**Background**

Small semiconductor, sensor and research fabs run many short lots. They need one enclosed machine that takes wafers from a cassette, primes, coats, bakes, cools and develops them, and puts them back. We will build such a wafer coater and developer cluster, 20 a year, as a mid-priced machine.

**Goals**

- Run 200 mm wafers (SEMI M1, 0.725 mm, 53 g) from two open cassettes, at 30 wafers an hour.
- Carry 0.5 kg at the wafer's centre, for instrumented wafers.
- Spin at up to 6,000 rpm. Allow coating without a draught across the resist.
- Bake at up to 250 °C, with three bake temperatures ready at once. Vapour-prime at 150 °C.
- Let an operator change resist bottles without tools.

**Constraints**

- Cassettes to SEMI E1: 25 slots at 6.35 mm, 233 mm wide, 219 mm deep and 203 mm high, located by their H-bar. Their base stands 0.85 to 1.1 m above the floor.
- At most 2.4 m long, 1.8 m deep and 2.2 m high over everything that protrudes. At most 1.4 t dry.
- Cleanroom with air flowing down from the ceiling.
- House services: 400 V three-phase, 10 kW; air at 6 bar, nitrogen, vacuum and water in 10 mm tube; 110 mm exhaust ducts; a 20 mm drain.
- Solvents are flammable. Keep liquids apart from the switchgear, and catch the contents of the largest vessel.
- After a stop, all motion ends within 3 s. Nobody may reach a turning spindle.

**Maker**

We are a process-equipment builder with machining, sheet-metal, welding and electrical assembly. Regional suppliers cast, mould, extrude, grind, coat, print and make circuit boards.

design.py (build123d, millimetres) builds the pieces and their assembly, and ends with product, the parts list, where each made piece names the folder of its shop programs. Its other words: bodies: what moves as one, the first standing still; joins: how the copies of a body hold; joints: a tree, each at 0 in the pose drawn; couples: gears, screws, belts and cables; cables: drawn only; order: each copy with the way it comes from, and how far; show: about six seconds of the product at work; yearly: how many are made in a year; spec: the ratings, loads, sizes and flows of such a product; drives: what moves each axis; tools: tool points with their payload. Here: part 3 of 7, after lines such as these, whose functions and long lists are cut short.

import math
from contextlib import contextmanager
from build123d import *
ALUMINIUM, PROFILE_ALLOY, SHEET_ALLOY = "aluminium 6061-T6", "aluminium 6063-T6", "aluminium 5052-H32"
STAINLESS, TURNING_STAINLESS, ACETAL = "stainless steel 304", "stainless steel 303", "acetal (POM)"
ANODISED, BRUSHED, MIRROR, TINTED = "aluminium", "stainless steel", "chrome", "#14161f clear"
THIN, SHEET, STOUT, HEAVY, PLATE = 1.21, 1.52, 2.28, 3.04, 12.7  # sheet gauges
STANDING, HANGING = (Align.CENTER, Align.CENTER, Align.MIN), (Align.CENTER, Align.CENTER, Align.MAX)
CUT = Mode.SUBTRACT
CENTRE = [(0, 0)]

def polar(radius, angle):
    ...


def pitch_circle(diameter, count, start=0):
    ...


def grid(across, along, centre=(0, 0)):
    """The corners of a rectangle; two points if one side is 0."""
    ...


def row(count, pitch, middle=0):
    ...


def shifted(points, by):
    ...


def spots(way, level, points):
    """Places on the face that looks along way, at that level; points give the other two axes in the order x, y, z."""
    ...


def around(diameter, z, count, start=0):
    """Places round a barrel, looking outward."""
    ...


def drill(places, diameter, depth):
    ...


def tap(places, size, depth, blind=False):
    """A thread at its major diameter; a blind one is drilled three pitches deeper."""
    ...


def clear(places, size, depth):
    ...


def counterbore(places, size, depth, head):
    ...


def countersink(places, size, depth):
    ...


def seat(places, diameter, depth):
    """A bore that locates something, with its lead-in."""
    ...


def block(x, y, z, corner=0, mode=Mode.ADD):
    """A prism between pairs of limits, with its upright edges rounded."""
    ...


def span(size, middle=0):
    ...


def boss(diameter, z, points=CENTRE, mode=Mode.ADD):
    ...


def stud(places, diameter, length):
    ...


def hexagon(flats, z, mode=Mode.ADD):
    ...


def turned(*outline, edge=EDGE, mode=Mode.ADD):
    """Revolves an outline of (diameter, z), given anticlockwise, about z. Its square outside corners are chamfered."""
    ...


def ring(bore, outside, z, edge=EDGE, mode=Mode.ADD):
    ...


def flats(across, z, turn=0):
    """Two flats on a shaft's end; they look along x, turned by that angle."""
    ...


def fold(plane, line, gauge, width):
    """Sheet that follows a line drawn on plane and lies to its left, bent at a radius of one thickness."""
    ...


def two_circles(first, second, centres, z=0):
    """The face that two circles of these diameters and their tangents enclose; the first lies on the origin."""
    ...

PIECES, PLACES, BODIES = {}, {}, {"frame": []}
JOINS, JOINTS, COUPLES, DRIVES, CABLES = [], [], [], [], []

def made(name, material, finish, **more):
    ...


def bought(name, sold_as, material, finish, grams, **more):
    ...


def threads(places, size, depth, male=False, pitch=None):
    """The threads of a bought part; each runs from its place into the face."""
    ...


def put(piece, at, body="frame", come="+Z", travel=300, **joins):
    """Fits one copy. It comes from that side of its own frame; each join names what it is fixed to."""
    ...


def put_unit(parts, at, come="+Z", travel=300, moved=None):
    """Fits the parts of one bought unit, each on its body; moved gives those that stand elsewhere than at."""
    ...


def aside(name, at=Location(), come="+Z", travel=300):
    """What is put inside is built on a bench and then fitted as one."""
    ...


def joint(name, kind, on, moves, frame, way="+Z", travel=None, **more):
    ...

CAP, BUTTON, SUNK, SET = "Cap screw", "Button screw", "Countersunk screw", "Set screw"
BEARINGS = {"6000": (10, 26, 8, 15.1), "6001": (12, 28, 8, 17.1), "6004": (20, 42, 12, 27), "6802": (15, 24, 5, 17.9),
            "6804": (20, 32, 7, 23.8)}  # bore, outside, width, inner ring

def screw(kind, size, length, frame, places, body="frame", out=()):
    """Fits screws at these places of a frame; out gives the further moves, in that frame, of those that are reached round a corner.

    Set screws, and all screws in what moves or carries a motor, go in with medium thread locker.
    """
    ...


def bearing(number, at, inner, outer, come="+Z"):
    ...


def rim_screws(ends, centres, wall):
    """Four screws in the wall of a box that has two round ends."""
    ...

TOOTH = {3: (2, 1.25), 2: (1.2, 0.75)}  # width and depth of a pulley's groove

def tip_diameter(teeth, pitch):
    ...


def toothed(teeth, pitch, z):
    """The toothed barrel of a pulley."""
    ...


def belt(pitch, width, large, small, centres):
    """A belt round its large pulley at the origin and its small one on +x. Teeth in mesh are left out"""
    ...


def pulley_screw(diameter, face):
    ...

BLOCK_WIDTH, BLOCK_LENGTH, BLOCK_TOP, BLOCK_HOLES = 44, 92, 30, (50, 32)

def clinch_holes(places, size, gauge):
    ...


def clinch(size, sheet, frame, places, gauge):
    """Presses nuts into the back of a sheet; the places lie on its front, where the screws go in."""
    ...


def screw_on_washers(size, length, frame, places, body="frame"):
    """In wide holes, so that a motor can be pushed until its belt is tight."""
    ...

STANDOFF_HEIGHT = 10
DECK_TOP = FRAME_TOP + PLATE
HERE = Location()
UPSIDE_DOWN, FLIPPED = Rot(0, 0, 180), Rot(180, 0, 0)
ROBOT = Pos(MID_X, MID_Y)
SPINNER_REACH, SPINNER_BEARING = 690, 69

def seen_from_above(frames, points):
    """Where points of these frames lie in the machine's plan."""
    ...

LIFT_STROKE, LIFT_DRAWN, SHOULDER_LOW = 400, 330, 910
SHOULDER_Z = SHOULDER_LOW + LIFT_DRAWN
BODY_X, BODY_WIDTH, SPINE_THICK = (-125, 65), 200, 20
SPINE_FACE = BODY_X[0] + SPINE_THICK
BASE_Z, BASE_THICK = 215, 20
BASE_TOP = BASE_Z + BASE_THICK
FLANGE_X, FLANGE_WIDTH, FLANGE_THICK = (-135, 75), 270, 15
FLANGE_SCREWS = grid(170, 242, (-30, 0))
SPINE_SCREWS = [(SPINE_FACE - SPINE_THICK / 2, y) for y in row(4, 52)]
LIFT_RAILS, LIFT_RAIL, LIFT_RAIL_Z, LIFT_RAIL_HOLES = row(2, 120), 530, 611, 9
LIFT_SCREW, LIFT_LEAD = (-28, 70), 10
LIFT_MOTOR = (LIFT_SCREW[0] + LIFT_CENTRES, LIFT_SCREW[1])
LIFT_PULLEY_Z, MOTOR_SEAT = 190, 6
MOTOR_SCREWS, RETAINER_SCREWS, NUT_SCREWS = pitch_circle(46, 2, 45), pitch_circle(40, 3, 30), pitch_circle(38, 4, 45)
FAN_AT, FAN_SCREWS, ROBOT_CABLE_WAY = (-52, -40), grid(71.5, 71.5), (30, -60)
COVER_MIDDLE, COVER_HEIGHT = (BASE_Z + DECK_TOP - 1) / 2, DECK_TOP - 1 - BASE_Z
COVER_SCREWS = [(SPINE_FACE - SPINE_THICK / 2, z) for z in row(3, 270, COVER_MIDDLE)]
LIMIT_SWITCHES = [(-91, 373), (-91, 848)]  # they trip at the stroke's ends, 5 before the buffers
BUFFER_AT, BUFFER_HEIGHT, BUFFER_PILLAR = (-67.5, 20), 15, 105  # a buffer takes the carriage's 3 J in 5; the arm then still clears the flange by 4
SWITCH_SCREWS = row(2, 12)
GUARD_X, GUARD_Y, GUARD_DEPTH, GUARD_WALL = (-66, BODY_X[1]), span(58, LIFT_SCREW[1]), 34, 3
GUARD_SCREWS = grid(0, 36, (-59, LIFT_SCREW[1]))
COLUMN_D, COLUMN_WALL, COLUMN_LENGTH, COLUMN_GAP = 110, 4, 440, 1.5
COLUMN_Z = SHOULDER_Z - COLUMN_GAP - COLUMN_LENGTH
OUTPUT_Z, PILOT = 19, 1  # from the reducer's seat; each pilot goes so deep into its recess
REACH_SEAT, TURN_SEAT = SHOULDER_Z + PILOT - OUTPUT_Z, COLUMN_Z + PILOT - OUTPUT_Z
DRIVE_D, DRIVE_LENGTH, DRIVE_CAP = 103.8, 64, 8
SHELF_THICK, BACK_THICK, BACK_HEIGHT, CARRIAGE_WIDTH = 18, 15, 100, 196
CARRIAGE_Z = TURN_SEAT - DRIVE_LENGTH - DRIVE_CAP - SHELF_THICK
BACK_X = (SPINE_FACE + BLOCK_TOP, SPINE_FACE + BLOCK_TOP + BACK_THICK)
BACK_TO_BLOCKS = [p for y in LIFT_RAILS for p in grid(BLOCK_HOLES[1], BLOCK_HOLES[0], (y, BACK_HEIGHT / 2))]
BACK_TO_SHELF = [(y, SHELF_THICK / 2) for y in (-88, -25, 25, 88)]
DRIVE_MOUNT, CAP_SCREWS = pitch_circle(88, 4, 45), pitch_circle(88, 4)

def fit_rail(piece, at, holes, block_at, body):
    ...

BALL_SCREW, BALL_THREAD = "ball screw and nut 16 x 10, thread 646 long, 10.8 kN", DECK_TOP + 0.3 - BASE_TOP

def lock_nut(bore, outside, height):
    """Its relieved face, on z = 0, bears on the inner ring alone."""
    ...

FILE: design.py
@made("Carriage shelf", ALUMINIUM, ANODISED)
def make_carriage_shelf():
    top = lambda points: spots("+Z", SHELF_THICK, points)
    with BuildPart() as part:
        block((BACK_X[1], 56), span(CARRIAGE_WIDTH), (0, SHELF_THICK), corner=3)
        drill(top(CENTRE), 62, SHELF_THICK)
        seat(top([LIFT_SCREW]), 28.2, SHELF_THICK)
        tap(top(shifted(NUT_SCREWS, LIFT_SCREW)), 5, SHELF_THICK)
        clear(top(DRIVE_MOUNT), 5, SHELF_THICK)
        tap(spots("-X", BACK_X[1], BACK_TO_SHELF), 5, 11, blind=True)
    return part.part


# ======================================================================================================================
# Turn and reach drives: a frameless motor on a hollow strain wave reducer. The origin is the reducer's seat.
# ======================================================================================================================

REDUCER, REDUCTION = "strain wave reducer, hollow unit 20, 50 to 1, 25 N m, bore 21", 50
REDUCER_BODY, REDUCER_FLANGE, REDUCER_BORE, OUTPUT_D, INPUT_D, INPUT_Z = 74, 8, 21, 62, 34, -31.5
REDUCER_SCREWS, OUTPUT_SCREWS, INPUT_SCREWS = pitch_circle(84, 12), pitch_circle(46, 8), pitch_circle(27.5, 6)
TORQUE_MOTOR, STATOR_D, STATOR_Z, ROTOR_BORE = "frameless torque motor 60 x 10, bore 33, 0.5 N m, 48 V, Hall sensors", 60, (-48, -38), 33
WINDING, ENCODER_GAP = 4.5, 2  # the winding stands out of the stack; the encoder ring runs so far under it
HUB_END, CAP_SPIGOT, DRIVE_BORE = STATOR_Z[0] - WINDING - ENCODER_GAP, 2, 57
CAP_Z = -DRIVE_LENGTH - DRIVE_CAP
READER_SCREWS, TUBE_SCREWS, DRIVE_CABLE_WAY = [polar(23.5, a) for a in (125, 235)], pitch_circle(29, 3, 60), (23.5, 0)
COLUMN_SCREW_Z, COLUMN_FOOT = 18, 30
PULLEY_Z, PULLEY_FLANGE, PULLEY_FACE, PULLEY_HUB = 11.8, 1.2, 9.3, 6  # in a link, from its underside
BELT_Z = PULLEY_Z + PULLEY_FLANGE
PULLEY_TOP = BELT_Z + PULLEY_FACE + PULLEY_HUB
PULLEY_SCREW_Z = PULLEY_TOP - PULLEY_HUB / 2
TUBE_D, TUBE_BORE, TUBE_SEAT = 19, 12.5, 18
TUBE_FLATS, TUBE_FLATS_TURN, PULLEY_CORNER = 15.5, 60, 2  # they clock the shoulder pulley and carry its torque


@bought("Reducer housing", REDUCER, "alloy steel", "grey steel", 938)
def make_reducer_housing():
    with BuildPart() as part:
        turned((26.1, -25.5), (REDUCER_BODY, -25.5), (REDUCER_BODY, 0), (95, 0), (95, REDUCER_FLANGE), (REDUCER_BODY, REDUCER_FLANGE),
               (REDUCER_BODY, OUTPUT_Z - 2), (OUTPUT_D + 0.1, OUTPUT_Z - 2), (OUTPUT_D + 0.1, 2.2), (26.1, 2.2))
        clear(spots("+Z", REDUCER_FLANGE, REDUCER_SCREWS), 3, REDUCER_FLANGE)
    return part.part


@bought("Reducer output", REDUCER, "bearing steel", "bright steel", 276, threads=threads(spots("+Z", OUTPUT_Z, OUTPUT_SCREWS), 4, 7))
def make_reducer_output():
    with BuildPart() as part:
        ring(26.1, OUTPUT_D, (2.3, OUTPUT_Z))
        tap(spots("+Z", OUTPUT_Z, OUTPUT_SCREWS), 4, 7)
    return part.part


@bought("Reducer input", REDUCER, "alloy steel", "bright steel", 120, threads=threads(spots("-Z", INPUT_Z, INPUT_SCREWS), 3, 5))
def make_reducer_input():
    with BuildPart() as part:
        turned((REDUCER_BORE, INPUT_Z), (INPUT_D, INPUT_Z), (INPUT_D, -25.6), (26, -25.6), (26, OUTPUT_Z + 1), (REDUCER_BORE, OUTPUT_Z + 1))
        tap(spots("-Z", INPUT_Z, INPUT_SCREWS), 3, 5)
    return part.part


def stator(outside, bore, z, overhang):
    """The stack, and its potted windings at both ends."""
    turned((bore + 1, z[0] - overhang), (outside - 5, z[0] - overhang), (outside - 5, z[0]), (outside, z[0]), (outside, z[1]), (outside - 5, z[1]),
           (outside - 5, z[1] + overhang), (bore + 1, z[1] + overhang), (bore + 1, z[1]), (bore, z[1]), (bore, z[0]), (bore + 1, z[0]))


@bought("Drive stator", TORQUE_MOTOR, "laminated silicon steel", "copper", 140)
def make_drive_stator():
    with BuildPart() as part:
        stator(STATOR_D, 43, STATOR_Z, WINDING)
    return part.part


@bought("Drive rotor", TORQUE_MOTOR, "steel ring with neodymium magnets", "nickel", 54)
def make_drive_rotor():
    with BuildPart() as part:
        ring(ROTOR_BORE, 41.8, (STATOR_Z[0] - 1, STATOR_Z[1] + 1))
    return part.part


@bought("Encoder ring", "magnetic encoder ring 49, bore 21, absolute 18 bit", "stainless steel 420", "black steel", 32)
def make_encoder_ring():
    with BuildPart() as part:
        ring(REDUCER_BORE, 49, (HUB_END - 3, HUB_END), edge=0)
        clear(spots("+Z", HUB_END, INPUT_SCREWS), 3, 3)
    return part.part


READER_Z = CAP_SPIGOT - DRIVE_LENGTH


def encoder_reader(z):
    ring(36, 54, z, edge=0)
    block((0, 30), span(60), z, mode=CUT)


@bought("Encoder reader", "encoder read head for ring 49, with turn counter, 5 V, BiSS", "FR4", "green plastic", 6, threads=threads(spots("-Z", READER_Z, READER_SCREWS), 3, 3.7))
def make_encoder_reader():
    with BuildPart() as part:
        encoder_reader((READER_Z, READER_Z + 3.7))
        tap(spots("-Z", READER_Z, READER_SCREWS), 3, 3.7)
    return part.part


@made("Drive housing", ALUMINIUM, ANODISED)
def make_drive_housing():
    glued = STATOR_D + 0.05
    with BuildPart() as part:
        turned((DRIVE_BORE, -DRIVE_LENGTH), (DRIVE_D, -DRIVE_LENGTH), (DRIVE_D, 0), (REDUCER_BODY + 0.04, 0), (REDUCER_BODY + 0.04, -27),
               (glued, -27), (glued, STATOR_Z[0]), (DRIVE_BORE, STATOR_Z[0]))
        tap(spots("+Z", 0, REDUCER_SCREWS), 3, 9, blind=True)
        tap(spots("-Z", -DRIVE_LENGTH, CAP_SCREWS), 4, 10, blind=True)
        tap(spots("-Z", -DRIVE_LENGTH, DRIVE_MOUNT), 5, 11, blind=True)
        tap(around(DRIVE_D, -COLUMN_SCREW_Z, 4, 15), 4, 9, blind=True)
    return part.part


@made("Rotor hub", TURNING_STAINLESS, BRUSHED)
def make_rotor_hub():
    glued, collar = ROTOR_BORE - 0.04, STATOR_Z[1] + 1
    with BuildPart() as part:
        turned((REDUCER_BORE - 0.5, HUB_END), (glued, HUB_END), (glued, collar), (40, collar), (40, INPUT_Z + 2), (INPUT_D + 0.04, INPUT_Z + 2),
               (INPUT_D + 0.04, INPUT_Z), (REDUCER_BORE - 0.5, INPUT_Z), edge=0.3)
        clear(spots("-Z", HUB_END, INPUT_SCREWS), 3, INPUT_Z - HUB_END)
    return part.part


@made("Drive cap", ALUMINIUM, ANODISED)
def make_drive_cap():
    under = lambda points: spots("-Z", CAP_Z, points)
    with BuildPart() as part:
        turned((TUBE_D + 0.06, CAP_Z), (DRIVE_D, CAP_Z), (DRIVE_D, -DRIVE_LENGTH), (DRIVE_BORE - 0.06, -DRIVE_LENGTH), (DRIVE_BORE - 0.06, READER_Z), (TUBE_D + 0.06, READER_Z))
        countersink(under(CAP_SCREWS), 4, DRIVE_CAP)
        clear(under(DRIVE_MOUNT), 5, DRIVE_CAP)
        clear(under(READER_SCREWS), 3, DRIVE_CAP + CAP_SPIGOT)
        tap(under(TUBE_SCREWS), 3, DRIVE_CAP + CAP_SPIGOT)
        drill(under([DRIVE_CABLE_WAY]), 7.5, DRIVE_CAP + CAP_SPIGOT)
    return part.part


@made("Standing tube", TURNING_STAINLESS, BRUSHED)
def make_standing_tube():
    link = OUTPUT_Z - PILOT
    with BuildPart() as part:
        turned((TUBE_BORE, CAP_Z - 4), (36, CAP_Z - 4), (36, CAP_Z), (TUBE_D, CAP_Z), (TUBE_D, link + PULLEY_Z), (TUBE_SEAT - 0.02, link + PULLEY_Z),
               (TUBE_SEAT - 0.02, link + PULLEY_TOP), (TUBE_BORE, link + PULLEY_TOP), edge=0.2)
        flats(TUBE_FLATS, (link + PULLEY_Z, link + PULLEY_TOP), TUBE_FLATS_TURN)
        clear(spots("-Z", CAP_Z - 4, TUBE_SCREWS), 3, 4)
    return part.part


@made("Column foot", ALUMINIUM, ANODISED)
def make_column_foot():
    with BuildPart() as part:
        turned((30, PILOT), (OUTPUT_D + 0.04, PILOT), (OUTPUT_D + 0.04, 0), (DRIVE_D, 0), (DRIVE_D, COLUMN_FOOT), (70, COLUMN_FOOT), (70, 10), (30, 10))
        clear(spots("+Z", 10, OUTPUT_SCREWS), 4, 10)
        tap(around(DRIVE_D, COLUMN_SCREW_Z, 4, 15), 4, 9, blind=True)
    return part.part


COLUMN_SCREWS = [at for z in (COLUMN_SCREW_Z, REACH_SEAT - COLUMN_SCREW_Z - COLUMN_Z) for at in around(COLUMN_D, z, 4, 15)]
COLUMN_BORE, COLUMN_SEAT = COLUMN_D - 2 * COLUMN_WALL, DRIVE_D + 0.1
COLUMN_SPLIT, COLUMN_LAP = 280, (106, 20)  # two bonded lengths of drawn tube, so that the lathe can bore their ends


@made("Column", PROFILE_ALLOY, ANODISED)
def make_column():
    (lap, depth), low = COLUMN_LAP, COLUMN_FOOT + 0.5
    with BuildPart() as part:
        turned((COLUMN_SEAT, 0), (COLUMN_D, 0), (COLUMN_D, COLUMN_SPLIT), (lap + 0.05, COLUMN_SPLIT), (lap + 0.05, COLUMN_SPLIT - depth - 0.5),
               (COLUMN_BORE, COLUMN_SPLIT - depth - 0.5), (COLUMN_BORE, low), (COLUMN_SEAT, low), edge=0)
        countersink(COLUMN_SCREWS[:4], 4, COLUMN_WALL + 1)
    return part.part


@made("Column head", PROFILE_ALLOY, ANODISED)
def make_column_head():
    (lap, depth), high = COLUMN_LAP, REACH_SEAT + CAP_Z - 0.5 - COLUMN_Z
    with BuildPart() as part:
        turned((COLUMN_BORE, COLUMN_SPLIT - depth), (lap, COLUMN_SPLIT - depth), (lap, COLUMN_SPLIT), (COLUMN_D, COLUMN_SPLIT), (COLUMN_D, COLUMN_LENGTH),
               (COLUMN_SEAT, COLUMN_LENGTH), (COLUMN_SEAT, high), (COLUMN_BORE, high), edge=0)
        countersink(COLUMN_SCREWS[4:], 4, COLUMN_WALL + 1)
    return part.part


def build_drive(name, at, output_at, on, moves):
    rotor = f"{name} rotor"
    housing = put("Drive housing", at, on)
    put("Drive stator", at, on, glue=housing)
    _, output, wave = put_unit({"Reducer housing": on, "Reducer output": moves, "Reducer input": rotor}, at, moved={"Reducer output": output_at})
    screw(CAP, 3, 16, at, spots("+Z", REDUCER_FLANGE, REDUCER_SCREWS), on)
    with aside(rotor, at, "-Z"):
        put("Drive rotor", at, rotor, "-Z", glue=put("Rotor hub", at, rotor))
    put("Encoder ring", at, rotor, "-Z")
    screw(CAP, 3, 30, at, spots("-Z", HUB_END - 3, INPUT_SCREWS), rotor)
    with aside(f"{name} cap", at, "-Z"):
        put("Drive cap", at, on)
        put("Encoder reader", at, on)
        screw(CAP, 3, 14, at, spots("-Z", CAP_Z, READER_SCREWS), on)
        put("Standing tube", at, on, "-Z")
        screw(CAP, 3, 12, at, spots("-Z", CAP_Z - 4, TUBE_SCREWS), on)
    screw(SUNK, 4, 16, at, spots("-Z", CAP_Z, CAP_SCREWS), on)
    joint(rotor, "hinge", on, rotor, at, "+Z" if name == "turn" else "-Z")
    COUPLES.append({"follows": rotor, "drive": name, "ratio": -REDUCTION, "between": [wave, output], "unit": True})
    return [f"Drive {part}-{len(PLACES['Drive rotor'])}" for part in ("stator", "rotor")]


# ======================================================================================================================
# Arm: two equal links whose belts keep the blade on a radius. Each link's origin is under its first axis.
# ======================================================================================================================

LINK, BLADE_REACH, REACH_SWING, REACH_DRAWN = 200, 300, 80, -15
TURN_RANGE, TURN_DRAWN = (-140, 200), -SPINNER_BEARING

LINK_HEIGHT, LINK_FLOOR, LINK_WALL, LINK_PITCH, LID = 34, 8, 8, 39, 2.66
INNER_ENDS, OUTER_ENDS = (COLUMN_D, 70), (70, COLUMN_D)
LARGE, SMALL, BELT_WIDTH = 80, 40, 9
IDLER, IDLER_THROW, IDLER_TOP = (52, 27), 3, 26  # its screw, from the large pulley; a pair takes up 1 mm of belt
INNER_IDLERS, OUTER_IDLERS = (grid(0, 2 * IDLER[1], (x, 0)) for x in (IDLER[0], LINK - IDLER[0]))
HUB_D, HUB_TOP, HUB_SCREWS = 46, LINK_PITCH + PILOT, pitch_circle(36, 4, 45)
POST_FLANGE, POST_BORE, POST_SEAT, POST_SCREWS = 36, 8, 12, pitch_circle(27, 3)
POST_NUT_TOP, POST_RELIEF, POST_NUT_D = HUB_TOP + 6, 13, 25  # lock nut KM2, ISO 2982
POST_FLATS, POST_FLATS_TURN = 10.5, 105  # they clock the elbow pulley
ELBOW_CAP, ELBOW_ROOM, ELBOW_COIL = 16, 14, 20  # the cap's height, the room in it, and the radius of the leads' coil
LEAD_WAY = (72, 8, 2)  # the groove that takes tube and cable under a post: length, width, floor
SENSOR_BOARD, SENSOR_BOARD_X, SENSOR_BOSS = (56, 30), 98, 3
SENSOR_SCREWS = grid(48, 0)
HOLDER_X, HOLDER_WIDTH, HOLDER_HEIGHT = (-36, 70), 56, 22
BLADE_THICK, BLADE_NECK, FORK_WIDTH, FORK_GAP, FORK_START, FORK_END = 2, 50, 92, 68, 225, 335
BLADE_ROOT, BLADE_ROOT_END = 6, 185  # it is thin only where it goes between wafers
VACUUM_IN, VACUUM_OUT, VACUUM_MOUTH, SCANNER_WAY = 4, 257, 30, (-5, 0)
FOIL, FOIL_WIDTH = 0.3, 9
BLADE_SCREWS, SCANNER_SCREWS = grid(30, 32, (45, 0)), grid(0, 30, (-28, 0))
WAFER_D, WAFER_THICK = 200, 0.725  # SEMI M1
BLADE_Z = SHOULDER_Z + 2 * LINK_PITCH + HOLDER_HEIGHT + BLADE_THICK

TURRET = ROBOT * Rot(0, 0, TURN_DRAWN)
INNER = TURRET * Pos(0, 0, SHOULDER_Z) * Rot(0, 0, 90 - REACH_DRAWN)
OUTER = INNER * Pos(LINK, 0, LINK_PITCH) * Rot(0, 0, 2 * (REACH_DRAWN - 90))
WRIST = OUTER * Pos(LINK, 0, LINK_PITCH) * Rot(0, 0, 90 - REACH_DRAWN)


def lid_screws(ends):
    return rim_screws(ends, LINK, LINK_WALL)


def link(ends, idlers):
    """An open box with the seat and the lead way of the next joint's post."""
    extrude(two_circles(*ends, LINK), LINK_HEIGHT, dir=(0, 0, 1))
    extrude(two_circles(*[d - 2 * LINK_WALL for d in ends], LINK, LINK_FLOOR), LINK_HEIGHT, dir=(0, 0, 1), mode=CUT)
    drill(spots("+Z", LINK_FLOOR, [(LINK, 0)]), POST_FLANGE + 0.04, PILOT)
    length, width, floor = LEAD_WAY
    block((LINK + width / 2 - length, LINK + width / 2), span(width), (floor, LINK_FLOOR), corner=width / 2 - 0.1, mode=CUT)
    countersink(spots("-Z", 0, shifted(POST_SCREWS, (LINK, 0))), 3, LINK_FLOOR)
    tap(spots("+Z", LINK_HEIGHT, lid_screws(ends)), 3, 7, blind=True)
    tap(spots("+Z", LINK_FLOOR, idlers), 4, LINK_FLOOR)


@made("Inner link", ALUMINIUM, ANODISED)
def make_inner_link():
    bosses = shifted(SENSOR_SCREWS, (SENSOR_BOARD_X, 0))
    with BuildPart() as part:
        link(INNER_ENDS, INNER_IDLERS)
        drill(spots("-Z", 0, CENTRE), OUTPUT_D + 0.04, PILOT)
        drill(spots("+Z", LINK_FLOOR, CENTRE), 30, LINK_FLOOR)
        counterbore(spots("+Z", LINK_FLOOR, OUTPUT_SCREWS), 4, LINK_FLOOR, 3)
        boss(7, (LINK_FLOOR, LINK_FLOOR + SENSOR_BOSS), bosses)
        tap(spots("+Z", LINK_FLOOR + SENSOR_BOSS, bosses), 3, 6, blind=True)
    return part.part


@made("Outer link", ALUMINIUM, ANODISED)
def make_outer_link():
    with BuildPart() as part:
        link(OUTER_ENDS, OUTER_IDLERS)
        drill(spots("-Z", 0, CENTRE), HUB_D + 0.04, PILOT)
        drill(spots("+Z", LINK_FLOOR, CENTRE), POST_NUT_D + 1.5, LINK_FLOOR)
        counterbore(spots("+Z", LINK_FLOOR, HUB_SCREWS), 3, LINK_FLOOR, 3.5)
    return part.part


def link_lid(ends, screws):
    extrude(two_circles(*ends, LINK), LID, dir=(0, 0, 1))
    drill(spots("+Z", LID, [(LINK, 0)]), HUB_D + 1, LID)
    countersink(spots("+Z", LID, screws), 3, LID)


@made("Inner lid", SHEET_ALLOY, ANODISED)
def make_inner_lid():
    with BuildPart() as part:
        link_lid(INNER_ENDS, lid_screws(INNER_ENDS))
    return part.part


@made("Outer lid", SHEET_ALLOY, ANODISED)
def make_outer_lid():
    with BuildPart() as part:
        link_lid(OUTER_ENDS, lid_screws(OUTER_ENDS)[2:])
        drill(spots("+Z", LID, CENTRE), OUTER_ENDS[0] - 2 * LINK_WALL, LID)
        clear(spots("+Z", LID, lid_screws(OUTER_ENDS)[:2]), 3, LID)
    return part.part


@made("Elbow cap", ALUMINIUM, ANODISED)
def make_elbow_cap():
    """Covers the coil in which the blade's tube and the scanner's cable take up the elbow's turn."""
    outside, inside = OUTER_ENDS[0], OUTER_ENDS[0] - 2 * LINK_WALL
    with BuildPart() as part:
        turned((inside, 0), (outside, 0), (outside, ELBOW_CAP), (0, ELBOW_CAP), (0, ELBOW_ROOM), (inside, ELBOW_ROOM), edge=0.3)
        countersink(spots("+Z", ELBOW_CAP, lid_screws(OUTER_ENDS)[:2]), 3, ELBOW_CAP)
    return part.part


def arm_post(*top):
    """Stands on a link's floor and carries the hub's bearings; the lock nut's thread is M15 x 1."""
    low = LINK_FLOOR - PILOT
    turned((POST_BORE, low), (POST_FLANGE, low), (POST_FLANGE, BELT_Z - 1), (17.5, BELT_Z - 1), (17.5, BELT_Z), (15, BELT_Z), (15, POST_NUT_TOP), *top, edge=0.3)
    tap(spots("-Z", low, POST_SCREWS), 3, BELT_Z - 1 - low)


POST_THREAD = (HUB_TOP - 1, POST_NUT_TOP)


@made("Elbow post", TURNING_STAINLESS, BRUSHED)
def make_elbow_post():
    shoulder, top, seat_d = LINK_PITCH + PULLEY_Z, LINK_PITCH + PULLEY_TOP, POST_SEAT - 0.02
    with BuildPart() as part:
        arm_post((POST_RELIEF + 0.5, POST_NUT_TOP), (POST_RELIEF + 0.5, shoulder), (seat_d, shoulder), (seat_d, top), (POST_BORE, top))
        flats(POST_FLATS, (shoulder, top), POST_FLATS_TURN)
    return part.part


@made("Wrist post", TURNING_STAINLESS, BRUSHED)
def make_wrist_post():
    with BuildPart() as part:
        arm_post((POST_BORE, POST_NUT_TOP))
    return part.part


@bought("Post lock nut", "bearing lock nut KM2, M15 x 1", "steel C45", "blackened steel", 10, threads=threads(spots("+Z", 5, CENTRE), 15, 5, pitch=1))
def make_post_lock_nut():
    with BuildPart() as part:
        lock_nut(15, POST_NUT_D, 5)
    return part.part


@made("Bearing spacer", TURNING_STAINLESS, BRUSHED)
def make_bearing_spacer():
    """Carries the lock nut's force from one inner ring to the other. It is lapped to its hub, until the pair has 60 N of preload."""
    bore, _, width, _ = BEARINGS["6802"]
    with BuildPart() as part:
        ring(bore + 0.1, 18, (BELT_Z + width, HUB_TOP - width), edge=0.2)
    return part.part


def arm_hub(teeth):
    """A pulley with two bearing seats, and the pilot and threads for what it carries."""
    flange_z, flange = BELT_Z + PULLEY_FACE, max(HUB_D, tip_diameter(teeth, 3) + 4)
    toothed(teeth, 3, (BELT_Z, flange_z))
    boss(flange, (flange_z, flange_z + PULLEY_FLANGE))
    turned((0, flange_z), (HUB_D, flange_z), (HUB_D, HUB_TOP), (0, HUB_TOP), edge=0)
    boss(21.5, (BELT_Z, HUB_TOP), mode=CUT)
    seat(spots("+Z", HUB_TOP, CENTRE) + spots("-Z", BELT_Z, CENTRE), 24, 5)
    tap(spots("+Z", HUB_TOP, HUB_SCREWS), 3, 8, blind=True)


@made("Elbow hub", ALUMINIUM, ANODISED)
def make_elbow_hub():
    with BuildPart() as part:
        arm_hub(SMALL)
    return part.part


@made("Wrist hub", ALUMINIUM, ANODISED)
def make_wrist_hub():
    with BuildPart() as part:
        arm_hub(LARGE)
    return part.part


def standing_pulley(teeth, bore, across):
    boss(tip_diameter(teeth, 3) + 4, (PULLEY_Z, BELT_Z))
    toothed(teeth, 3, (BELT_Z, BELT_Z + PULLEY_FACE))
    boss(bore + 12, (BELT_Z, PULLEY_TOP))
    with BuildSketch(Plane.XY.offset(PULLEY_Z)) as hole:
        Circle(bore / 2 + 0.01)
        Rectangle(across + 0.08, 2 * bore, mode=Mode.INTERSECT)
        fillet(hole.vertices().filter_by(lambda v: abs(v.Y) > 1), PULLEY_CORNER)
    extrude(hole.sketch, PULLEY_TOP - PULLEY_Z, mode=CUT)
    tap(around(bore + 12, PULLEY_SCREW_Z, 4)[:2], 3, 8)


@made("Shoulder pulley", ALUMINIUM, ANODISED)
def make_shoulder_pulley():
    with BuildPart() as part:
        standing_pulley(LARGE, TUBE_SEAT, TUBE_FLATS)
    return part.part


@made("Elbow pulley", ALUMINIUM, ANODISED)
def make_elbow_pulley():
    with BuildPart() as part:
        standing_pulley(SMALL, POST_SEAT, POST_FLATS)
    return part.part


@bought("Arm belt", "timing belt HTD 3M, 9 wide, endless, 582 long", "rubber", "black rubber", 12, flexible=True)
def make_arm_belt():
    with BuildPart() as part:
        belt(3, BELT_WIDTH, LARGE, SMALL, LINK)
    return part.part


@bought("Belt idler", "idler HTD 3M, 20 teeth, with bearing, on an eccentric bush for M4, throw 3", "aluminium", ANODISED, 16)
def make_belt_idler():  # drawn in one piece, without its teeth
    wheel, tips = [(0, -IDLER_THROW)], tip_diameter(20, 3)
    with BuildPart() as part:
        boss(12, (LINK_FLOOR, PULLEY_Z))
        boss(tips + 4, (PULLEY_Z, BELT_Z + PULLEY_FACE + PULLEY_FLANGE), wheel)
        with BuildSketch(Plane.XY.offset(BELT_Z)), Locations(*wheel):
            Circle(tips)
            Circle(tips / 2 - TOOTH[3][1], mode=CUT)
        extrude(amount=PULLEY_FACE, mode=CUT)
        hexagon(10, (BELT_Z + PULLEY_FACE + PULLEY_FLANGE, IDLER_TOP))
        clear(spots("+Z", IDLER_TOP, CENTRE), 4, IDLER_TOP)
    return part.part


@made("Sensor board", "FR4", "green plastic")
def make_sensor_board():
    with BuildPart() as part:
        block(span(SENSOR_BOARD[0]), span(SENSOR_BOARD[1]), (0, 1.6), corner=2)
        drill(spots("+Z", 1.6, SENSOR_SCREWS), 3.2, 1.6)
    return part.part


@made("Blade holder", ALUMINIUM, ANODISED)
def make_blade_holder():
    top = lambda points: spots("+Z", HOLDER_HEIGHT, points)
    with BuildPart() as part:
        block(HOLDER_X, span(HOLDER_WIDTH), (0, HOLDER_HEIGHT), corner=10)
        drill(spots("-Z", 0, CENTRE), HUB_D + 0.04, PILOT)
        drill(spots("-Z", 0, CENTRE), POST_NUT_D + 1.5, HOLDER_HEIGHT - 4)
        counterbore(top(HUB_SCREWS), 3, HOLDER_HEIGHT, HOLDER_HEIGHT - 10.5)
        drill(top([(VACUUM_IN, 0)]), 3.1, HOLDER_HEIGHT)  # the vacuum tube is bonded in here
        drill(top([SCANNER_WAY]), 5, HOLDER_HEIGHT)
        tap(top(BLADE_SCREWS + SCANNER_SCREWS), 3, 9, blind=True)
    return part.part


@made("Blade", "aluminium 7075-T6", "#d9d5c8 paint")
def make_blade():
    neck, fork = BLADE_NECK / 2, FORK_WIDTH / 2
    with BuildPart() as part:
        with BuildSketch() as plan:
            Polygon((-1.5, -neck), (FORK_START - 40, -neck), (FORK_START, -fork), (FORK_END, -fork), (FORK_END, fork), (FORK_START, fork), (FORK_START - 40, neck), (-1.5, neck), align=None)
            with Locations((BLADE_REACH + 50, 0)):
                SlotCenterToCenter(100, FORK_GAP, mode=CUT)
            fillet(plan.vertices().filter_by(lambda v: v.X < 0 or v.X > FORK_END - 1), 4)
            fillet(plan.vertices().filter_by(lambda v: FORK_START - 41 < v.X < FORK_START + 1), 20)
        extrude(amount=BLADE_ROOT)
        block((BLADE_ROOT_END, FORK_END), span(FORK_WIDTH), (BLADE_THICK, BLADE_ROOT), mode=CUT)
        for width, depth in ((FOIL_WIDTH + 0.4, FOIL + 0.05), (4, 1.1)):  # the foil's bed and the vacuum channel
            with BuildSketch(), Locations(((VACUUM_IN + VACUUM_OUT) / 2, 0)):
                SlotCenterToCenter(VACUUM_OUT - VACUUM_IN, width)
            extrude(amount=depth, mode=CUT)
        with BuildSketch(), Locations((VACUUM_OUT - VACUUM_MOUTH / 2, 0)):  # the mouth holds the wafer with 10 N
            SlotCenterToCenter(VACUUM_MOUTH, 4)
        extrude(amount=BLADE_THICK, mode=CUT)
        clear(spots("+Z", BLADE_ROOT, BLADE_SCREWS), 3, BLADE_ROOT)
    return part.part


@made("Blade foil", STAINLESS, BRUSHED)
def make_blade_foil():
    with BuildPart() as part:
        with BuildSketch(), Locations(((VACUUM_IN + VACUUM_OUT) / 2, 0)):
            SlotCenterToCenter(VACUUM_OUT - VACUUM_IN, FOIL_WIDTH)
        extrude(amount=FOIL)
        drill(spots("+Z", FOIL, [(VACUUM_IN, 0)]), 3, FOIL)
    return part.part


@made("Blade clamp", STAINLESS, BRUSHED)
def make_blade_clamp():
    with BuildPart() as part:
        block((0, HOLDER_X[1]), span(BLADE_NECK), (0, HEAVY), corner=6)
        clear(spots("+Z", HEAVY, BLADE_SCREWS), 3, HEAVY)
    return part.part


@bought("Slot scanner", "laser wafer mapping sensor, class 1, 24 V 2 W", "aluminium", "black paint", 60)
def make_slot_scanner():
    with BuildPart() as part:
        block((HOLDER_X[0], -2), span(44), (0, 14), corner=4)
        block((HOLDER_X[0], HOLDER_X[0] + 1), span(22), (4, 10), mode=CUT)  # window
        counterbore(spots("+Z", 14, SCANNER_SCREWS), 3, 14, 4)
    return part.part


@bought("Wafer", "silicon wafer 200", "silicon", "#4a4f6a paint", 53, prop=True)
def make_wafer():
    with BuildPart() as part:
        boss(WAFER_D, (0, WAFER_THICK))
    return part.part


def build_joint(post, hub, link_frame, on, moves):
    """The post at a link's far end, with its bearings and hub."""
    at = link_frame * Pos(LINK, 0)
    shaft = put(post, at, on)
    screw(SUNK, 3, 12, at, spots("-Z", 0, POST_SCREWS), on)
    with aside(hub.lower(), at):
        copy = put(hub, (OUTER if moves == "outer link" else WRIST) * Pos(0, 0, -LINK_PITCH), moves)
        bearing("6802", at * Pos(0, 0, BELT_Z), on, moves, "-Z")
        put("Bearing spacer", at, on)
        bearing("6802", at * Pos(0, 0, HUB_TOP - 5), on, moves)
    put("Post lock nut", at * Pos(0, 0, HUB_TOP), on, glue=shaft)  # 5 N m, on thread locker
    return copy


def fit_standing_pulley(piece, at, body, bore, across):
    """One set screw bears on a flat and takes up its play."""
    copy = put(piece, at, body)
    screw(SET, 3, 6, at, around(across + 12, PULLEY_SCREW_Z, 1) + around(bore - 0.02 + 12, PULLEY_SCREW_Z, 1, 90), body)
    return copy


def fit_idlers(link_frame, idlers, body):
    for x, y in idlers:
        put("Belt idler", link_frame * Pos(x, y) * (HERE if y > 0 else UPSIDE_DOWN), body)
    screw(CAP, 4, 25, link_frame, spots("+Z", IDLER_TOP, idlers), body)


def build_arm():
    put("Inner link", INNER, "inner link")
    screw(CAP, 4, 10, INNER, spots("+Z", LINK_FLOOR - 3, OUTPUT_SCREWS), "inner link")
    shoulder = fit_standing_pulley("Shoulder pulley", TURRET * Pos(0, 0, SHOULDER_Z) * Rot(0, 0, TUBE_FLATS_TURN), "column", TUBE_SEAT, TUBE_FLATS)
    elbow = build_joint("Elbow post", "Elbow hub", INNER, "inner link", "outer link")
    board = INNER * Pos(SENSOR_BOARD_X, 0, LINK_FLOOR + SENSOR_BOSS)
    put("Sensor board", board, "inner link")
    screw(CAP, 3, 6, board, spots("+Z", 1.6, SENSOR_SCREWS), "inner link")
    fit_idlers(INNER, INNER_IDLERS, "inner link")
    inner_belt = put("Arm belt", INNER * Pos(0, 0, BELT_Z + 0.15), "inner link", "wound")
    put("Inner lid", INNER * Pos(0, 0, LINK_HEIGHT), "inner link")
    screw(SUNK, 3, 8, INNER, spots("+Z", LINK_HEIGHT + LID, lid_screws(INNER_ENDS)), "inner link")
    with aside("outer link", OUTER):
        put("Outer link", OUTER, "outer link")
        wrist = build_joint("Wrist post", "Wrist hub", OUTER, "outer link", "hand")
    screw(CAP, 3, 10, OUTER, spots("+Z", LINK_FLOOR - 3.5, HUB_SCREWS), "outer link")
    standing = fit_standing_pulley("Elbow pulley", INNER * Pos(LINK, 0, LINK_PITCH) * Rot(0, 0, POST_FLATS_TURN), "inner link", POST_SEAT, POST_FLATS)
    fit_idlers(OUTER, OUTER_IDLERS, "outer link")
    outer_belt = put("Arm belt", OUTER * Pos(LINK, 0, BELT_Z + 0.15) * UPSIDE_DOWN, "outer link", "wound")
    put("Outer lid", OUTER * Pos(0, 0, LINK_HEIGHT), "outer link")
    screw(SUNK, 3, 8, OUTER, spots("+Z", LINK_HEIGHT + LID, lid_screws(OUTER_ENDS)[2:]), "outer link")
    put("Elbow cap", OUTER * Pos(0, 0, LINK_HEIGHT + LID), "outer link")
    screw(SUNK, 3, 25, OUTER, spots("+Z", LINK_HEIGHT + LID + ELBOW_CAP, lid_screws(OUTER_ENDS)[:2]), "outer link")
    put("Blade holder", WRIST, "hand")
    screw(CAP, 3, 16, WRIST, spots("+Z", 10.5, HUB_SCREWS), "hand")
    top = WRIST * Pos(0, 0, HOLDER_HEIGHT)
    with aside("blade", top):
        blade = put("Blade", top, "hand")
        put("Blade foil", top, "hand", "-Z", glue=blade)
    put("Blade clamp", top * Pos(0, 0, BLADE_ROOT), "hand")
    screw(BUTTON, 3, 16, top, spots("+Z", BLADE_ROOT + HEAVY, BLADE_SCREWS), "hand")
    put("Slot scanner", top, "hand")
    screw(CAP, 3, 16, top, spots("+Z", 10, SCANNER_SCREWS), "hand")
    joint("elbow", "hinge", "inner link", "outer link", OUTER)
    joint("wrist", "hinge", "outer link", "hand", WRIST)
    # Both belts are open. Each rides in its link round a pulley that stands still, so its hub turns against that link, as a crossed belt's would
    COUPLES.append({"follows": "elbow", "drive": "reach", "between": [elbow, shoulder], "belt": inner_belt, "crossed": True})
    COUPLES.append({"follows": "wrist", "drive": "elbow", "between": [wrist, standing], "belt": outer_belt, "crossed": True})


def build_lift():
    on_spine = lambda y, z: ROBOT * Location(Plane((SPINE_FACE, y, z), x_dir=(0, 0, 1), z_dir=(1, 0, 0)))
    carriage, lead = ROBOT * Pos(0, 0, CARRIAGE_Z), ROBOT * Pos(*LIFT_SCREW)
    put("Robot spine", ROBOT)
    for y in LIFT_RAILS:
        fit_rail("Lift rail", on_spine(y, LIFT_RAIL_Z), LIFT_RAIL_HOLES, on_spine(y, CARRIAGE_Z + BACK_HEIGHT / 2), "carriage")
    for (y, z), turn in zip(LIMIT_SWITCHES, (HERE, UPSIDE_DOWN)):
        put("Limit switch", on_spine(y, z) * turn)
        screw(CAP, 3, 14, on_spine(y, z), spots("+Z", 8, [(u, 0) for u in SWITCH_SCREWS]))
    with aside("carriage", ROBOT, "+X"):
        put("Carriage shelf", carriage, "carriage")
        put("Carriage back", carriage, "carriage", "-X")
        screw(SUNK, 5, 25, carriage, spots("-X", BACK_X[0], BACK_TO_SHELF), "carriage")
    screw(SUNK, 5, 20, carriage, spots("+X", BACK_X[1], BACK_TO_BLOCKS), "carriage")
    with aside("robot base", ROBOT, "-Z", 700):
        put("Robot base", ROBOT * Pos(0, 0, BASE_Z))
        for tier in (2, 1):
            bearing("6001", lead * Pos(0, 0, BASE_TOP - 8 * tier), "lift screw", "frame")
        put("Bearing retainer", lead * Pos(0, 0, BASE_TOP))
        screw(CAP, 4, 12, lead, spots("+Z", BASE_TOP + HEAVY, RETAINER_SCREWS))
        put("Buffer pillar", ROBOT * Pos(*BUFFER_AT, BASE_TOP))
        put("Lift buffer", ROBOT * Pos(*BUFFER_AT, BASE_TOP + BUFFER_PILLAR))
        with aside("ball screw"):  # its top bearing is pressed on while the other end stands on the anvil, and later passes the shelf's bore ahead of the nut
            shaft, nut = put_unit({"Ball screw": "lift screw", "Ball nut": "carriage"}, lead * Pos(0, 0, BASE_TOP), moved={"Ball nut": lead * Pos(0, 0, CARRIAGE_Z)})
            top_bearing = bearing("6000", lead * Pos(0, 0, BASE_TOP + BALL_THREAD), "lift screw", "frame")
            JOINS.append([top_bearing[0], shaft, "press"])
        put("Screw lock nut", lead * Pos(0, 0, BASE_TOP - 16) * FLIPPED, "lift screw")
        motor = ROBOT * Pos(*LIFT_MOTOR, BASE_Z + MOTOR_SEAT)
        case, *_, rotor = put_unit({"Lift motor": "frame", "Lift brake": "frame", "Lift encoder": "frame", "Lift motor shaft": "lift rotor"}, motor)
        screw_on_washers(4, 14, motor, spots("-Z", -MOTOR_SEAT, MOTOR_SCREWS))
        pulleys = []
        for piece, centre, body, bore in (("Motor pulley", LIFT_MOTOR, "lift rotor", 8), ("Screw pulley", LIFT_SCREW, "lift screw", 10)):
            at = ROBOT * Pos(*centre, LIFT_PULLEY_Z) * Rot(0, 0, 90)
            pulleys.append(put(piece, at, body, "-Z"))
            screw(SET, 4, 6, at, pulley_screw(bore + 12, 10), body)
        band = put("Lift belt", lead * Pos(0, 0, LIFT_PULLEY_Z + 1.5), come="wound")
        put("Belt guard", ROBOT * Pos(0, 0, BASE_Z), come="-Z")
        screw(CAP, 4, 40, ROBOT, spots("-Z", BASE_Z - GUARD_DEPTH, GUARD_SCREWS))
        put("Robot fan", ROBOT * Pos(*FAN_AT, BASE_Z), come="-Z")
        screw(CAP, 4, 40, ROBOT * Pos(*FAN_AT), spots("-Z", BASE_Z - 25, FAN_SCREWS))
    screw(CAP, 8, 35, ROBOT, spots("-Z", BASE_Z, SPINE_SCREWS))
    screw(CAP, 5, 20, lead, spots("-Z", CARRIAGE_Z - 10, NUT_SCREWS), "carriage")
    with aside("robot flange"):
        put("Robot flange", ROBOT * Pos(0, 0, DECK_TOP))
        put("Lift buffer", ROBOT * Pos(*BUFFER_AT, DECK_TOP) * FLIPPED)
    screw(CAP, 8, 20, ROBOT, spots("+Z", DECK_TOP + FLANGE_THICK - 8.5, SPINE_SCREWS))
    joint("lift", "slide", "frame", "carriage", carriage, travel=(-LIFT_DRAWN, LIFT_STROKE - LIFT_DRAWN))
    joint("lift screw", "hinge", "frame", "lift screw", lead * Pos(0, 0, BASE_TOP))
    joint("lift rotor", "hinge", "frame", "lift rotor", motor)
    COUPLES.append({"follows": "lift screw", "drive": "lift", "ratio": -360 / LIFT_LEAD, "between": [shaft, nut], "unit": True})
    COUPLES.append({"follows": "lift rotor", "drive": "lift screw", "between": pulleys, "belt": band})
    DRIVES.append({"joint": "lift", "by": [case, rotor], "rated": 340, "peak": 1000, "speed": 400, "brake": True})


def build_robot():
    turn, reach, column = ROBOT * Pos(0, 0, TURN_SEAT), TURRET * Pos(0, 0, REACH_SEAT), TURRET * Pos(0, 0, COLUMN_Z)
    with aside("robot", travel=1900):
        build_lift()
        with aside("column", travel=400):
            with aside("turn drive"):
                turn_motor = build_drive("turn", turn, TURRET * Pos(0, 0, TURN_SEAT), "carriage", "column")
            put("Column foot", column, "column")
            screw(CAP, 4, 14, column, spots("+Z", 10, OUTPUT_SCREWS), "column")
            with aside("column tube"):
                put("Column head", column, "column", glue=put("Column", column, "column"))
            with aside("reach drive"):
                reach_motor = build_drive("reach", reach, INNER * Pos(0, 0, REACH_SEAT - SHOULDER_Z), "column", "inner link")
            screw(SUNK, 4, 10, column, COLUMN_SCREWS, "column")
        screw(CAP, 5, 35, ROBOT, spots("-Z", CARRIAGE_Z, DRIVE_MOUNT), "carriage")
        for side in (ROBOT, ROBOT * Pos(0, 0, 2 * COVER_MIDDLE) * FLIPPED):
            put("Robot cover", side, come="-Y")
            screw(BUTTON, 4, 8, side, spots("-Y", -BODY_WIDTH / 2 - SHEET, COVER_SCREWS))
    screw(CAP, 8, 20, ROBOT, spots("+Z", DECK_TOP + FLANGE_THICK - 8.5, FLANGE_SCREWS))
    build_arm()
    joint("turn", "hinge", "carriage", "column", turn, travel=[angle - TURN_DRAWN for angle in TURN_RANGE])
    joint("reach", "hinge", "column", "inner link", reach, "-Z", (-REACH_SWING - REACH_DRAWN, REACH_SWING - REACH_DRAWN))
    DRIVES.append({"joint": "turn", "by": turn_motor, "rated": 17, "peak": 49, "speed": 300})
    DRIVES.append({"joint": "reach", "by": reach_motor, "rated": 17, "peak": 49, "speed": 180})


# ======================================================================================================================
# Controller board of a process module, on its bracket. The origin lies under the bracket's face; the board looks to -y.
# ======================================================================================================================

BOARD, BOARD_THICK, BOARD_Z = (135, 145), 1.6, 80
BOARD_SCREWS, BRACKET_SCREWS = grid(123, 133), grid(90, 0, (0, 22))
BOARD_FACE = Location(Plane((0, 0, BOARD_Z), x_dir=(1, 0, 0), z_dir=(0, -1, 0)))
BOARD_PLUGS = {"supply": (-44, -60), "bus": (-22, -60), "outputs": (8, -60), "inputs": (40, -60),
               **{f"stepper {k + 1}": (x, 62) for k, x in enumerate(row(4, 27))}, **{f"probe {k + 1}": (57, y) for k, y in enumerate(row(4, 13, -18))}}
PLUG_HEIGHT = 9


@made("Module board", "FR4", "green plastic")
def make_module_board():
    with BuildPart() as part:
        block(span(BOARD[0]), span(BOARD[1]), (0, BOARD_THICK), corner=3)
        drill(spots("+Z", BOARD_THICK, BOARD_SCREWS), 3.2, BOARD_THICK)
    return part.part


@made("Board bracket", STAINLESS, BRUSHED)
def make_board_bracket():
    with BuildPart() as part:
        fold(Plane.YZ, [(0, BOARD_Z + BOARD[1] / 2 + 2), (0, 0), (34, 0)], STOUT, BOARD[0] + 4)
        clinch_holes([BOARD_FACE * at for at in spots("+Z", 0, BOARD_SCREWS)], 3, STOUT)
        clear(spots("+Z", STOUT, BRACKET_SCREWS), 4, STOUT)
    return part.part


def fit_board(at):
    with aside(f"board bracket {len(PLACES.get('Board bracket', [])) + 1}"):
        clinch(3, put("Board bracket", at), at * BOARD_FACE, spots("+Z", 0, BOARD_SCREWS), STOUT)
    screw(BUTTON, 4, 8, at, spots("+Z", STOUT, BRACKET_SCREWS))
    for x, y in BOARD_SCREWS:
        put("Standoff", at * BOARD_FACE * Pos(x, y))
    put("Module board", at * BOARD_FACE * Pos(0, 0, STANDOFF_HEIGHT))
    screw(BUTTON, 3, 6, at * BOARD_FACE, spots("+Z", STANDOFF_HEIGHT + BOARD_THICK, BOARD_SCREWS))


# ======================================================================================================================
# Spinners: housing, table and bowl. A spinner's origin lies under its bowl's centre, on the floor.
# ======================================================================================================================

HOUSING, HOUSING_AT, TABLE_TOP = 550, (-15, -41), 1200
TABLE_Z = TABLE_TOP - PLATE
WALLS = [Pos(*HOUSING_AT) * Rot(0, 0, turn) * Pos(HOUSING / 2, 0) for turn in (0, 90, 180, 270)]
WALL_FOOT, WALL_LIP, WALL_FLANGES = 42, 22, 390
WALL_FOOT_SCREWS, WALL_LIP_SCREWS = grid(0, 360, (-32, 0)), grid(0, 360, (-14, 0))
TABLE_SCREWS = seen_from_above(WALLS, [(*p, 0) for p in WALL_LIP_SCREWS])
TABLE_VENTS = [(x, y) for x in row(15, 26, 20) for y in (-272, -246)] + [(222, y) for y in row(13, 26, -41)]
EXHAUST_AT, DRAIN_AT, RINSE_AT, LOOM_AT, SERVICE_AT = (0, -82), (-110, -110), (-70, 0), (190, 160), (-120, 40)
EXHAUST_D, DRAIN_D, STUB_LENGTH = 50, 20, 70
EXHAUST_HOSE, DRAIN_HOSE = 56, 25  # outside, of the hoses that go over the spigots
SERVICE_WINDOW, SERVICE_AT_Y, SERVICE_Z = (380, 210), 45, (DECK_TOP + TABLE_Z) / 2  # for hands on hoses, belts and plugs
SERVICE_COVER = (HOUSING - 2 * SERVICE_AT_Y, TABLE_Z - DECK_TOP - 4)  # a plain face from deck to table, and from the door's post to the housing's corner
SERVICE_SCREWS, SERVICE_WALL = grid(SERVICE_WINDOW[0] + 30, 250, (SERVICE_AT_Y, SERVICE_Z)), {"coater": 4, "developer": 3}  # each looks at its module's doors
DISPLAY_CASE, DISPLAY_AT, DISPLAY_FOOT, DISPLAY_SCREWS = (90, 50, 80), (-138, -283), 12, grid(50, 0, (0, -3))  # on the coater's table, behind the left door
BOWL_D, BOWL_WALL, BOWL_FLOOR, TUB_HEIGHT, BOWL_SPIGOT = 400, 10, 10, 62, 4
WEIR, WEIR_HEIGHT, WEIR_GAP = (224, 238), 46, (40, 14)  # the wall between liquid and exhaust
INNER_FLOOR, WEEPS, WEEP_WIDTH = 14, 3, 18  # the room inside the weir lies higher, and runs off through slots to the drain
STAND_PIPE, STAND_PIPE_TOP, EXHAUST_RIM = 16, 28, 26  # the rinse tube and the exhaust pass the floor well above those slots' sills
CHIMNEY, CHIMNEY_HEIGHT = (24, 44), 52
RING_HEIGHT, RING_TOP_D, RING_MOUTH, RING_ROOF = 47, 344, 230, 8
BAFFLE_D, BAFFLE_BORE, BAFFLE_TOP, BAFFLE_LIP, BAFFLE_FALL = 266, 90, 61, (4, 2), 5  # its top sheds outward, from a lip round the bore


def housing_wall():
    relief = 2 * STOUT + 0.5
    fold(Plane.XZ, [(-WALL_FOOT, DECK_TOP), (0, DECK_TOP), (0, TABLE_Z), (-WALL_LIP, TABLE_Z)], STOUT, WALL_FLANGES)
    block((-STOUT, 0), (STOUT + 0.3 - HOUSING / 2, HOUSING / 2), (DECK_TOP + relief, TABLE_Z - relief))
    clear(spots("-Z", DECK_TOP, WALL_FOOT_SCREWS), 5, STOUT)
    clinch_holes(spots("+Z", TABLE_Z, WALL_LIP_SCREWS), 4, STOUT)


@made("Housing wall", STAINLESS, BRUSHED)
def make_housing_wall():
    with BuildPart() as part:
        housing_wall()
    return part.part


@made("Service wall", STAINLESS, BRUSHED)
def make_service_wall():
    with BuildPart() as part:
        housing_wall()
        with BuildSketch(Plane.YZ), Locations((SERVICE_AT_Y, SERVICE_Z)):
            RectangleRounded(*SERVICE_WINDOW, 20)
        extrude(amount=-STOUT, mode=CUT)
        clinch_holes(spots("+X", 0, SERVICE_SCREWS), 4, STOUT)
    return part.part


@made("Service cover", STAINLESS, BRUSHED)
def make_service_cover():
    with BuildPart() as part:
        with BuildSketch(Plane.YZ), Locations((SERVICE_AT_Y, SERVICE_Z)):
            RectangleRounded(*SERVICE_COVER, 2)
        extrude(amount=SHEET)
        clear(spots("+X", SHEET, SERVICE_SCREWS), 4, SHEET)
    return part.part


@made("Spinner table", ALUMINIUM, ANODISED)
def make_spinner_table():
    top = lambda points: spots("+Z", PLATE, points)
    with BuildPart() as part:
        block(span(HOUSING, HOUSING_AT[0]), span(HOUSING, HOUSING_AT[1]), (0, PLATE), corner=3)
        for centres, diameter in ((CENTRE, SPINDLE_D + 3), ([EXHAUST_AT], EXHAUST_D + 0.6), ([DRAIN_AT], DRAIN_D + 0.6), ([RINSE_AT] + TABLE_VENTS, 14),
                                  ([LOOM_AT], 40), ([ARM_AT], ARM_SHAFT + 3), (shifted([BATH_DRAIN, BATH_FEED], BATH_AT), 18)):
            drill(top(centres), diameter, PLATE)
        countersink(top(TABLE_SCREWS), 4, PLATE)
        countersink(top(UPRIGHT_SCREWS), 6, PLATE)
        countersink(top(ARM_CYLINDER_SCREWS), 5, PLATE)
        clear(top(shifted(BATH_SCREWS, BATH_AT)), 5, PLATE)
        clear(top(shifted(DISPLAY_SCREWS, DISPLAY_AT)), 4, PLATE)
        countersink(spots("-Z", 0, on_deck([GANTRY], MAST_SCREWS)), 6, PLATE)
    return part.part


@bought("Process display", "process display 90 x 80 on a foot, RS-485, 24 V 3 W", "ABS", "#9a9c98 plastic", 220, threads=threads(spots("-Z", 0, DISPLAY_SCREWS), 4, 10))
def make_process_display():
    width, depth, height = DISPLAY_CASE
    with BuildPart() as part:
        block(span(width - 20), span(depth - 10), (0, DISPLAY_FOOT), corner=4)
        with BuildSketch(Plane.XZ), Locations((0, DISPLAY_FOOT + height / 2)):
            RectangleRounded(width, height, 6)
        extrude(amount=depth / 2, both=True)
        block(span(width - 26), (-depth / 2, 2 - depth / 2), span(height - 38, DISPLAY_FOOT + height / 2 + 8), mode=CUT)  # window
        stud(spots("-Y", -depth / 2, [(x, DISPLAY_FOOT + 13) for x in row(3, 20)]), 10, 1.5)  # keys
        tap(spots("-Z", 0, DISPLAY_SCREWS), 4, 10)
    return part.part


@made("Bowl", "PP", "#d8d6bc plastic")
def make_bowl():
    inside, top = BOWL_D - 2 * BOWL_WALL, TUB_HEIGHT
    with BuildPart() as part:
        turned((CHIMNEY[0], 0), (BOWL_D, 0), (BOWL_D, top), (inside, top), (inside, BOWL_FLOOR), (WEIR[1], BOWL_FLOOR), (WEIR[1], WEIR_HEIGHT), (WEIR[0], WEIR_HEIGHT),
               (WEIR[0], INNER_FLOOR), (CHIMNEY[1], INNER_FLOOR), (CHIMNEY[1], CHIMNEY_HEIGHT), (CHIMNEY[0], CHIMNEY_HEIGHT), edge=0)
        with PolarLocations(sum(WEIR) / 4, 6, 30), Locations((0, 0, WEIR_HEIGHT)):
            Box(20, *WEIR_GAP, align=HANGING, mode=CUT)
        with PolarLocations(sum(WEIR) / 4, WEEPS), Locations((0, 0, INNER_FLOOR)):
            Box(20, WEEP_WIDTH, WEIR_HEIGHT - INNER_FLOOR, align=STANDING, mode=CUT)
        boss(STAND_PIPE, (INNER_FLOOR, STAND_PIPE_TOP), [RINSE_AT])
        for at, diameter, level in ((EXHAUST_AT, EXHAUST_D + 0.2, INNER_FLOOR), (DRAIN_AT, DRAIN_D + 0.2, BOWL_FLOOR), (RINSE_AT, 4.2, STAND_PIPE_TOP)):
            drill(spots("+Z", level, [at]), diameter, level)
    return part.part


@made("Splash ring", "PP", "#d8d6bc plastic")
def make_splash_ring():
    spigot, cone, under = BOWL_D - 2 * BOWL_WALL - 0.6, (BOWL_D - RING_TOP_D) / 2, RING_HEIGHT - RING_ROOF
    inside = spigot - 12
    with BuildPart() as part:
        turned((inside, -BOWL_SPIGOT), (spigot, -BOWL_SPIGOT), (spigot, 0), (BOWL_D, 0), (BOWL_D, RING_HEIGHT - cone), (RING_TOP_D, RING_HEIGHT),
               (RING_MOUTH, RING_HEIGHT), (RING_MOUTH, under), (inside - 36, under), (inside - 8, under - 14), (inside, under - 14), edge=0)
    return part.part

@made("Baffle", "PP", "#d8d6bc plastic")
def make_baffle():
    skirt, seat_d, lip, crown = BAFFLE_D - 12, WEIR[1] + 0.6, BAFFLE_BORE + 2 * BAFFLE_LIP[0], BAFFLE_TOP - BAFFLE_LIP[1]
    with BuildPart() as part:
        turned((skirt, WEIR_HEIGHT - 18), (BAFFLE_D, WEIR_HEIGHT - 18), (BAFFLE_D, WEIR_HEIGHT + 2), (BAFFLE_D - 48, crown - BAFFLE_FALL), (lip, crown), (lip, BAFFLE_TOP),
               (BAFFLE_BORE, BAFFLE_TOP), (BAFFLE_BORE, WEIR_HEIGHT), (seat_d, WEIR_HEIGHT), (seat_d, WEIR_HEIGHT - 3), (skirt, WEIR_HEIGHT - 3), edge=0)
        tap(spots("-Z", WEIR_HEIGHT, [RINSE_AT]), 5, 7, blind=True)
        drill(spots("+Z", BAFFLE_TOP, [RINSE_AT]), 2, BAFFLE_TOP - WEIR_HEIGHT)  # back rinse jet; in the coater it washes the dish's underside, and so the bowl
    return part.part


@made("Exhaust spigot", "PP", "#d8d6bc plastic")
def make_exhaust_spigot():
    with BuildPart() as part:
        ring(EXHAUST_D - 6, EXHAUST_D, (BOWL_FLOOR - STUB_LENGTH, EXHAUST_RIM), edge=0)
    return part.part


@made("Drain spigot", "PP", "#d8d6bc plastic")
def make_drain_spigot():
    with BuildPart() as part:
        ring(DRAIN_D - 4, DRAIN_D, (BOWL_FLOOR - STUB_LENGTH, BOWL_FLOOR), edge=0)
    return part.part


# ======================================================================================================================
# Spindle and its lift
# ======================================================================================================================

CHUCK_TOP, CHUCK_D, CHUCK_BODY, CHUCK_LIFT, CHUCK_SEAT, CHUCK_Z, CHUCK_SCREW_Z = 1278, 64, 84, 50, 16, 1254, 1259
CHUCK_FLATS, CHUCK_SEAL, CHUCK_SEAL_SEAT = 14.4, (13, 1.5), (13.6, 1.7)  # the set screws bear on two flats; the O-ring is squeezed 20%
DISH_D, DISH_Z, DISH_SCREWS = 216, (1263, 1268), pitch_circle(74, 4, 45)
DISH_SEAT, SEAT_ANGLE, DISH_DRAINS = 212, 30, pitch_circle(203, 6, 15)  # the cone that the cover sits on: its small end, and its angle to the axis
SEAT_SLOPE = math.tan(math.radians(SEAT_ANGLE))
PRELOAD_GAP, SLIDING_SEAT = 1.5, 42.02  # over the upper bearing, whose outer ring slides; the lower one is fixed, and takes the cover's thrust
SPINDLE_D, SPINDLE_Z, SPINDLE_TOP, SPINDLE_BORE, SPINDLE_WAIST = 96, 1065, 1146, 8, 25
UPPER_BEARING_Z, SPINDLE_STATOR, SPINDLE_STACK, SPINDLE_ROTOR_BORE = 1128, 70, (1082, 1100), 40
SADDLE_Z, SADDLE_HALF = (1046, SPINDLE_Z + PILOT), 52
SPINDLE_SCREWS, VACUUM_CAP_SCREWS, HEAD_SCREWS = pitch_circle(83, 4, 45), pitch_circle(68, 3), grid(0, 11, (-23.4, 0))
DISC_Z, SEAL_Z, VACUUM_CAP_Z, SPINDLE_END = (1038, 1044), (1026, 1033), 1012, 1023
SLIDER_THICK = 11
SLIDER_X, SLIDER_Z, SLIDER_WIDTH = (SADDLE_HALF, SADDLE_HALF + SLIDER_THICK), (1000, TABLE_Z - CHUCK_LIFT), 96
# The upright is screwed to both the deck and the table, and the housing to the slider at both its ends: the first rocking mode lies above 7000 rpm
UPRIGHT_WIDTH, UPRIGHT_DEPTH, UPRIGHT_Z, FOOT_THICK = 50, 60, DECK_TOP + PLATE, 12
UPRIGHT_X = (SLIDER_X[1] + BLOCK_TOP, SLIDER_X[1] + BLOCK_TOP + UPRIGHT_DEPTH)
UPRIGHT_AT = (sum(UPRIGHT_X) / 2, 0)
UPRIGHT_SCREWS, SOLE, SOLE_SCREWS = grid(40, 28, UPRIGHT_AT), (70, 110), grid(40, 84, UPRIGHT_AT)
FOOT_SCREWS = grid(30, 0, (0, SLIDER_Z[0] - FOOT_THICK / 2))
CHUCK_RAIL, CHUCK_RAIL_HOLES, CHUCK_BLOCK_Z = 160, 3, 1090
CHUCK_RAIL_Z = TABLE_Z - CHUCK_RAIL / 2
SLIDER_TO_BLOCK, SLIDER_TO_SADDLE = grid(BLOCK_HOLES[1], BLOCK_HOLES[0], (0, CHUCK_BLOCK_Z)), grid(80, 0, (0, sum(SADDLE_Z) / 2))
YOKE_Z, YOKE_REACH, YOKE_ANGLE, YOKE_HORN = (SLIDER_Z[1] - 21, SLIDER_Z[1] - 1), 62, 60, 9
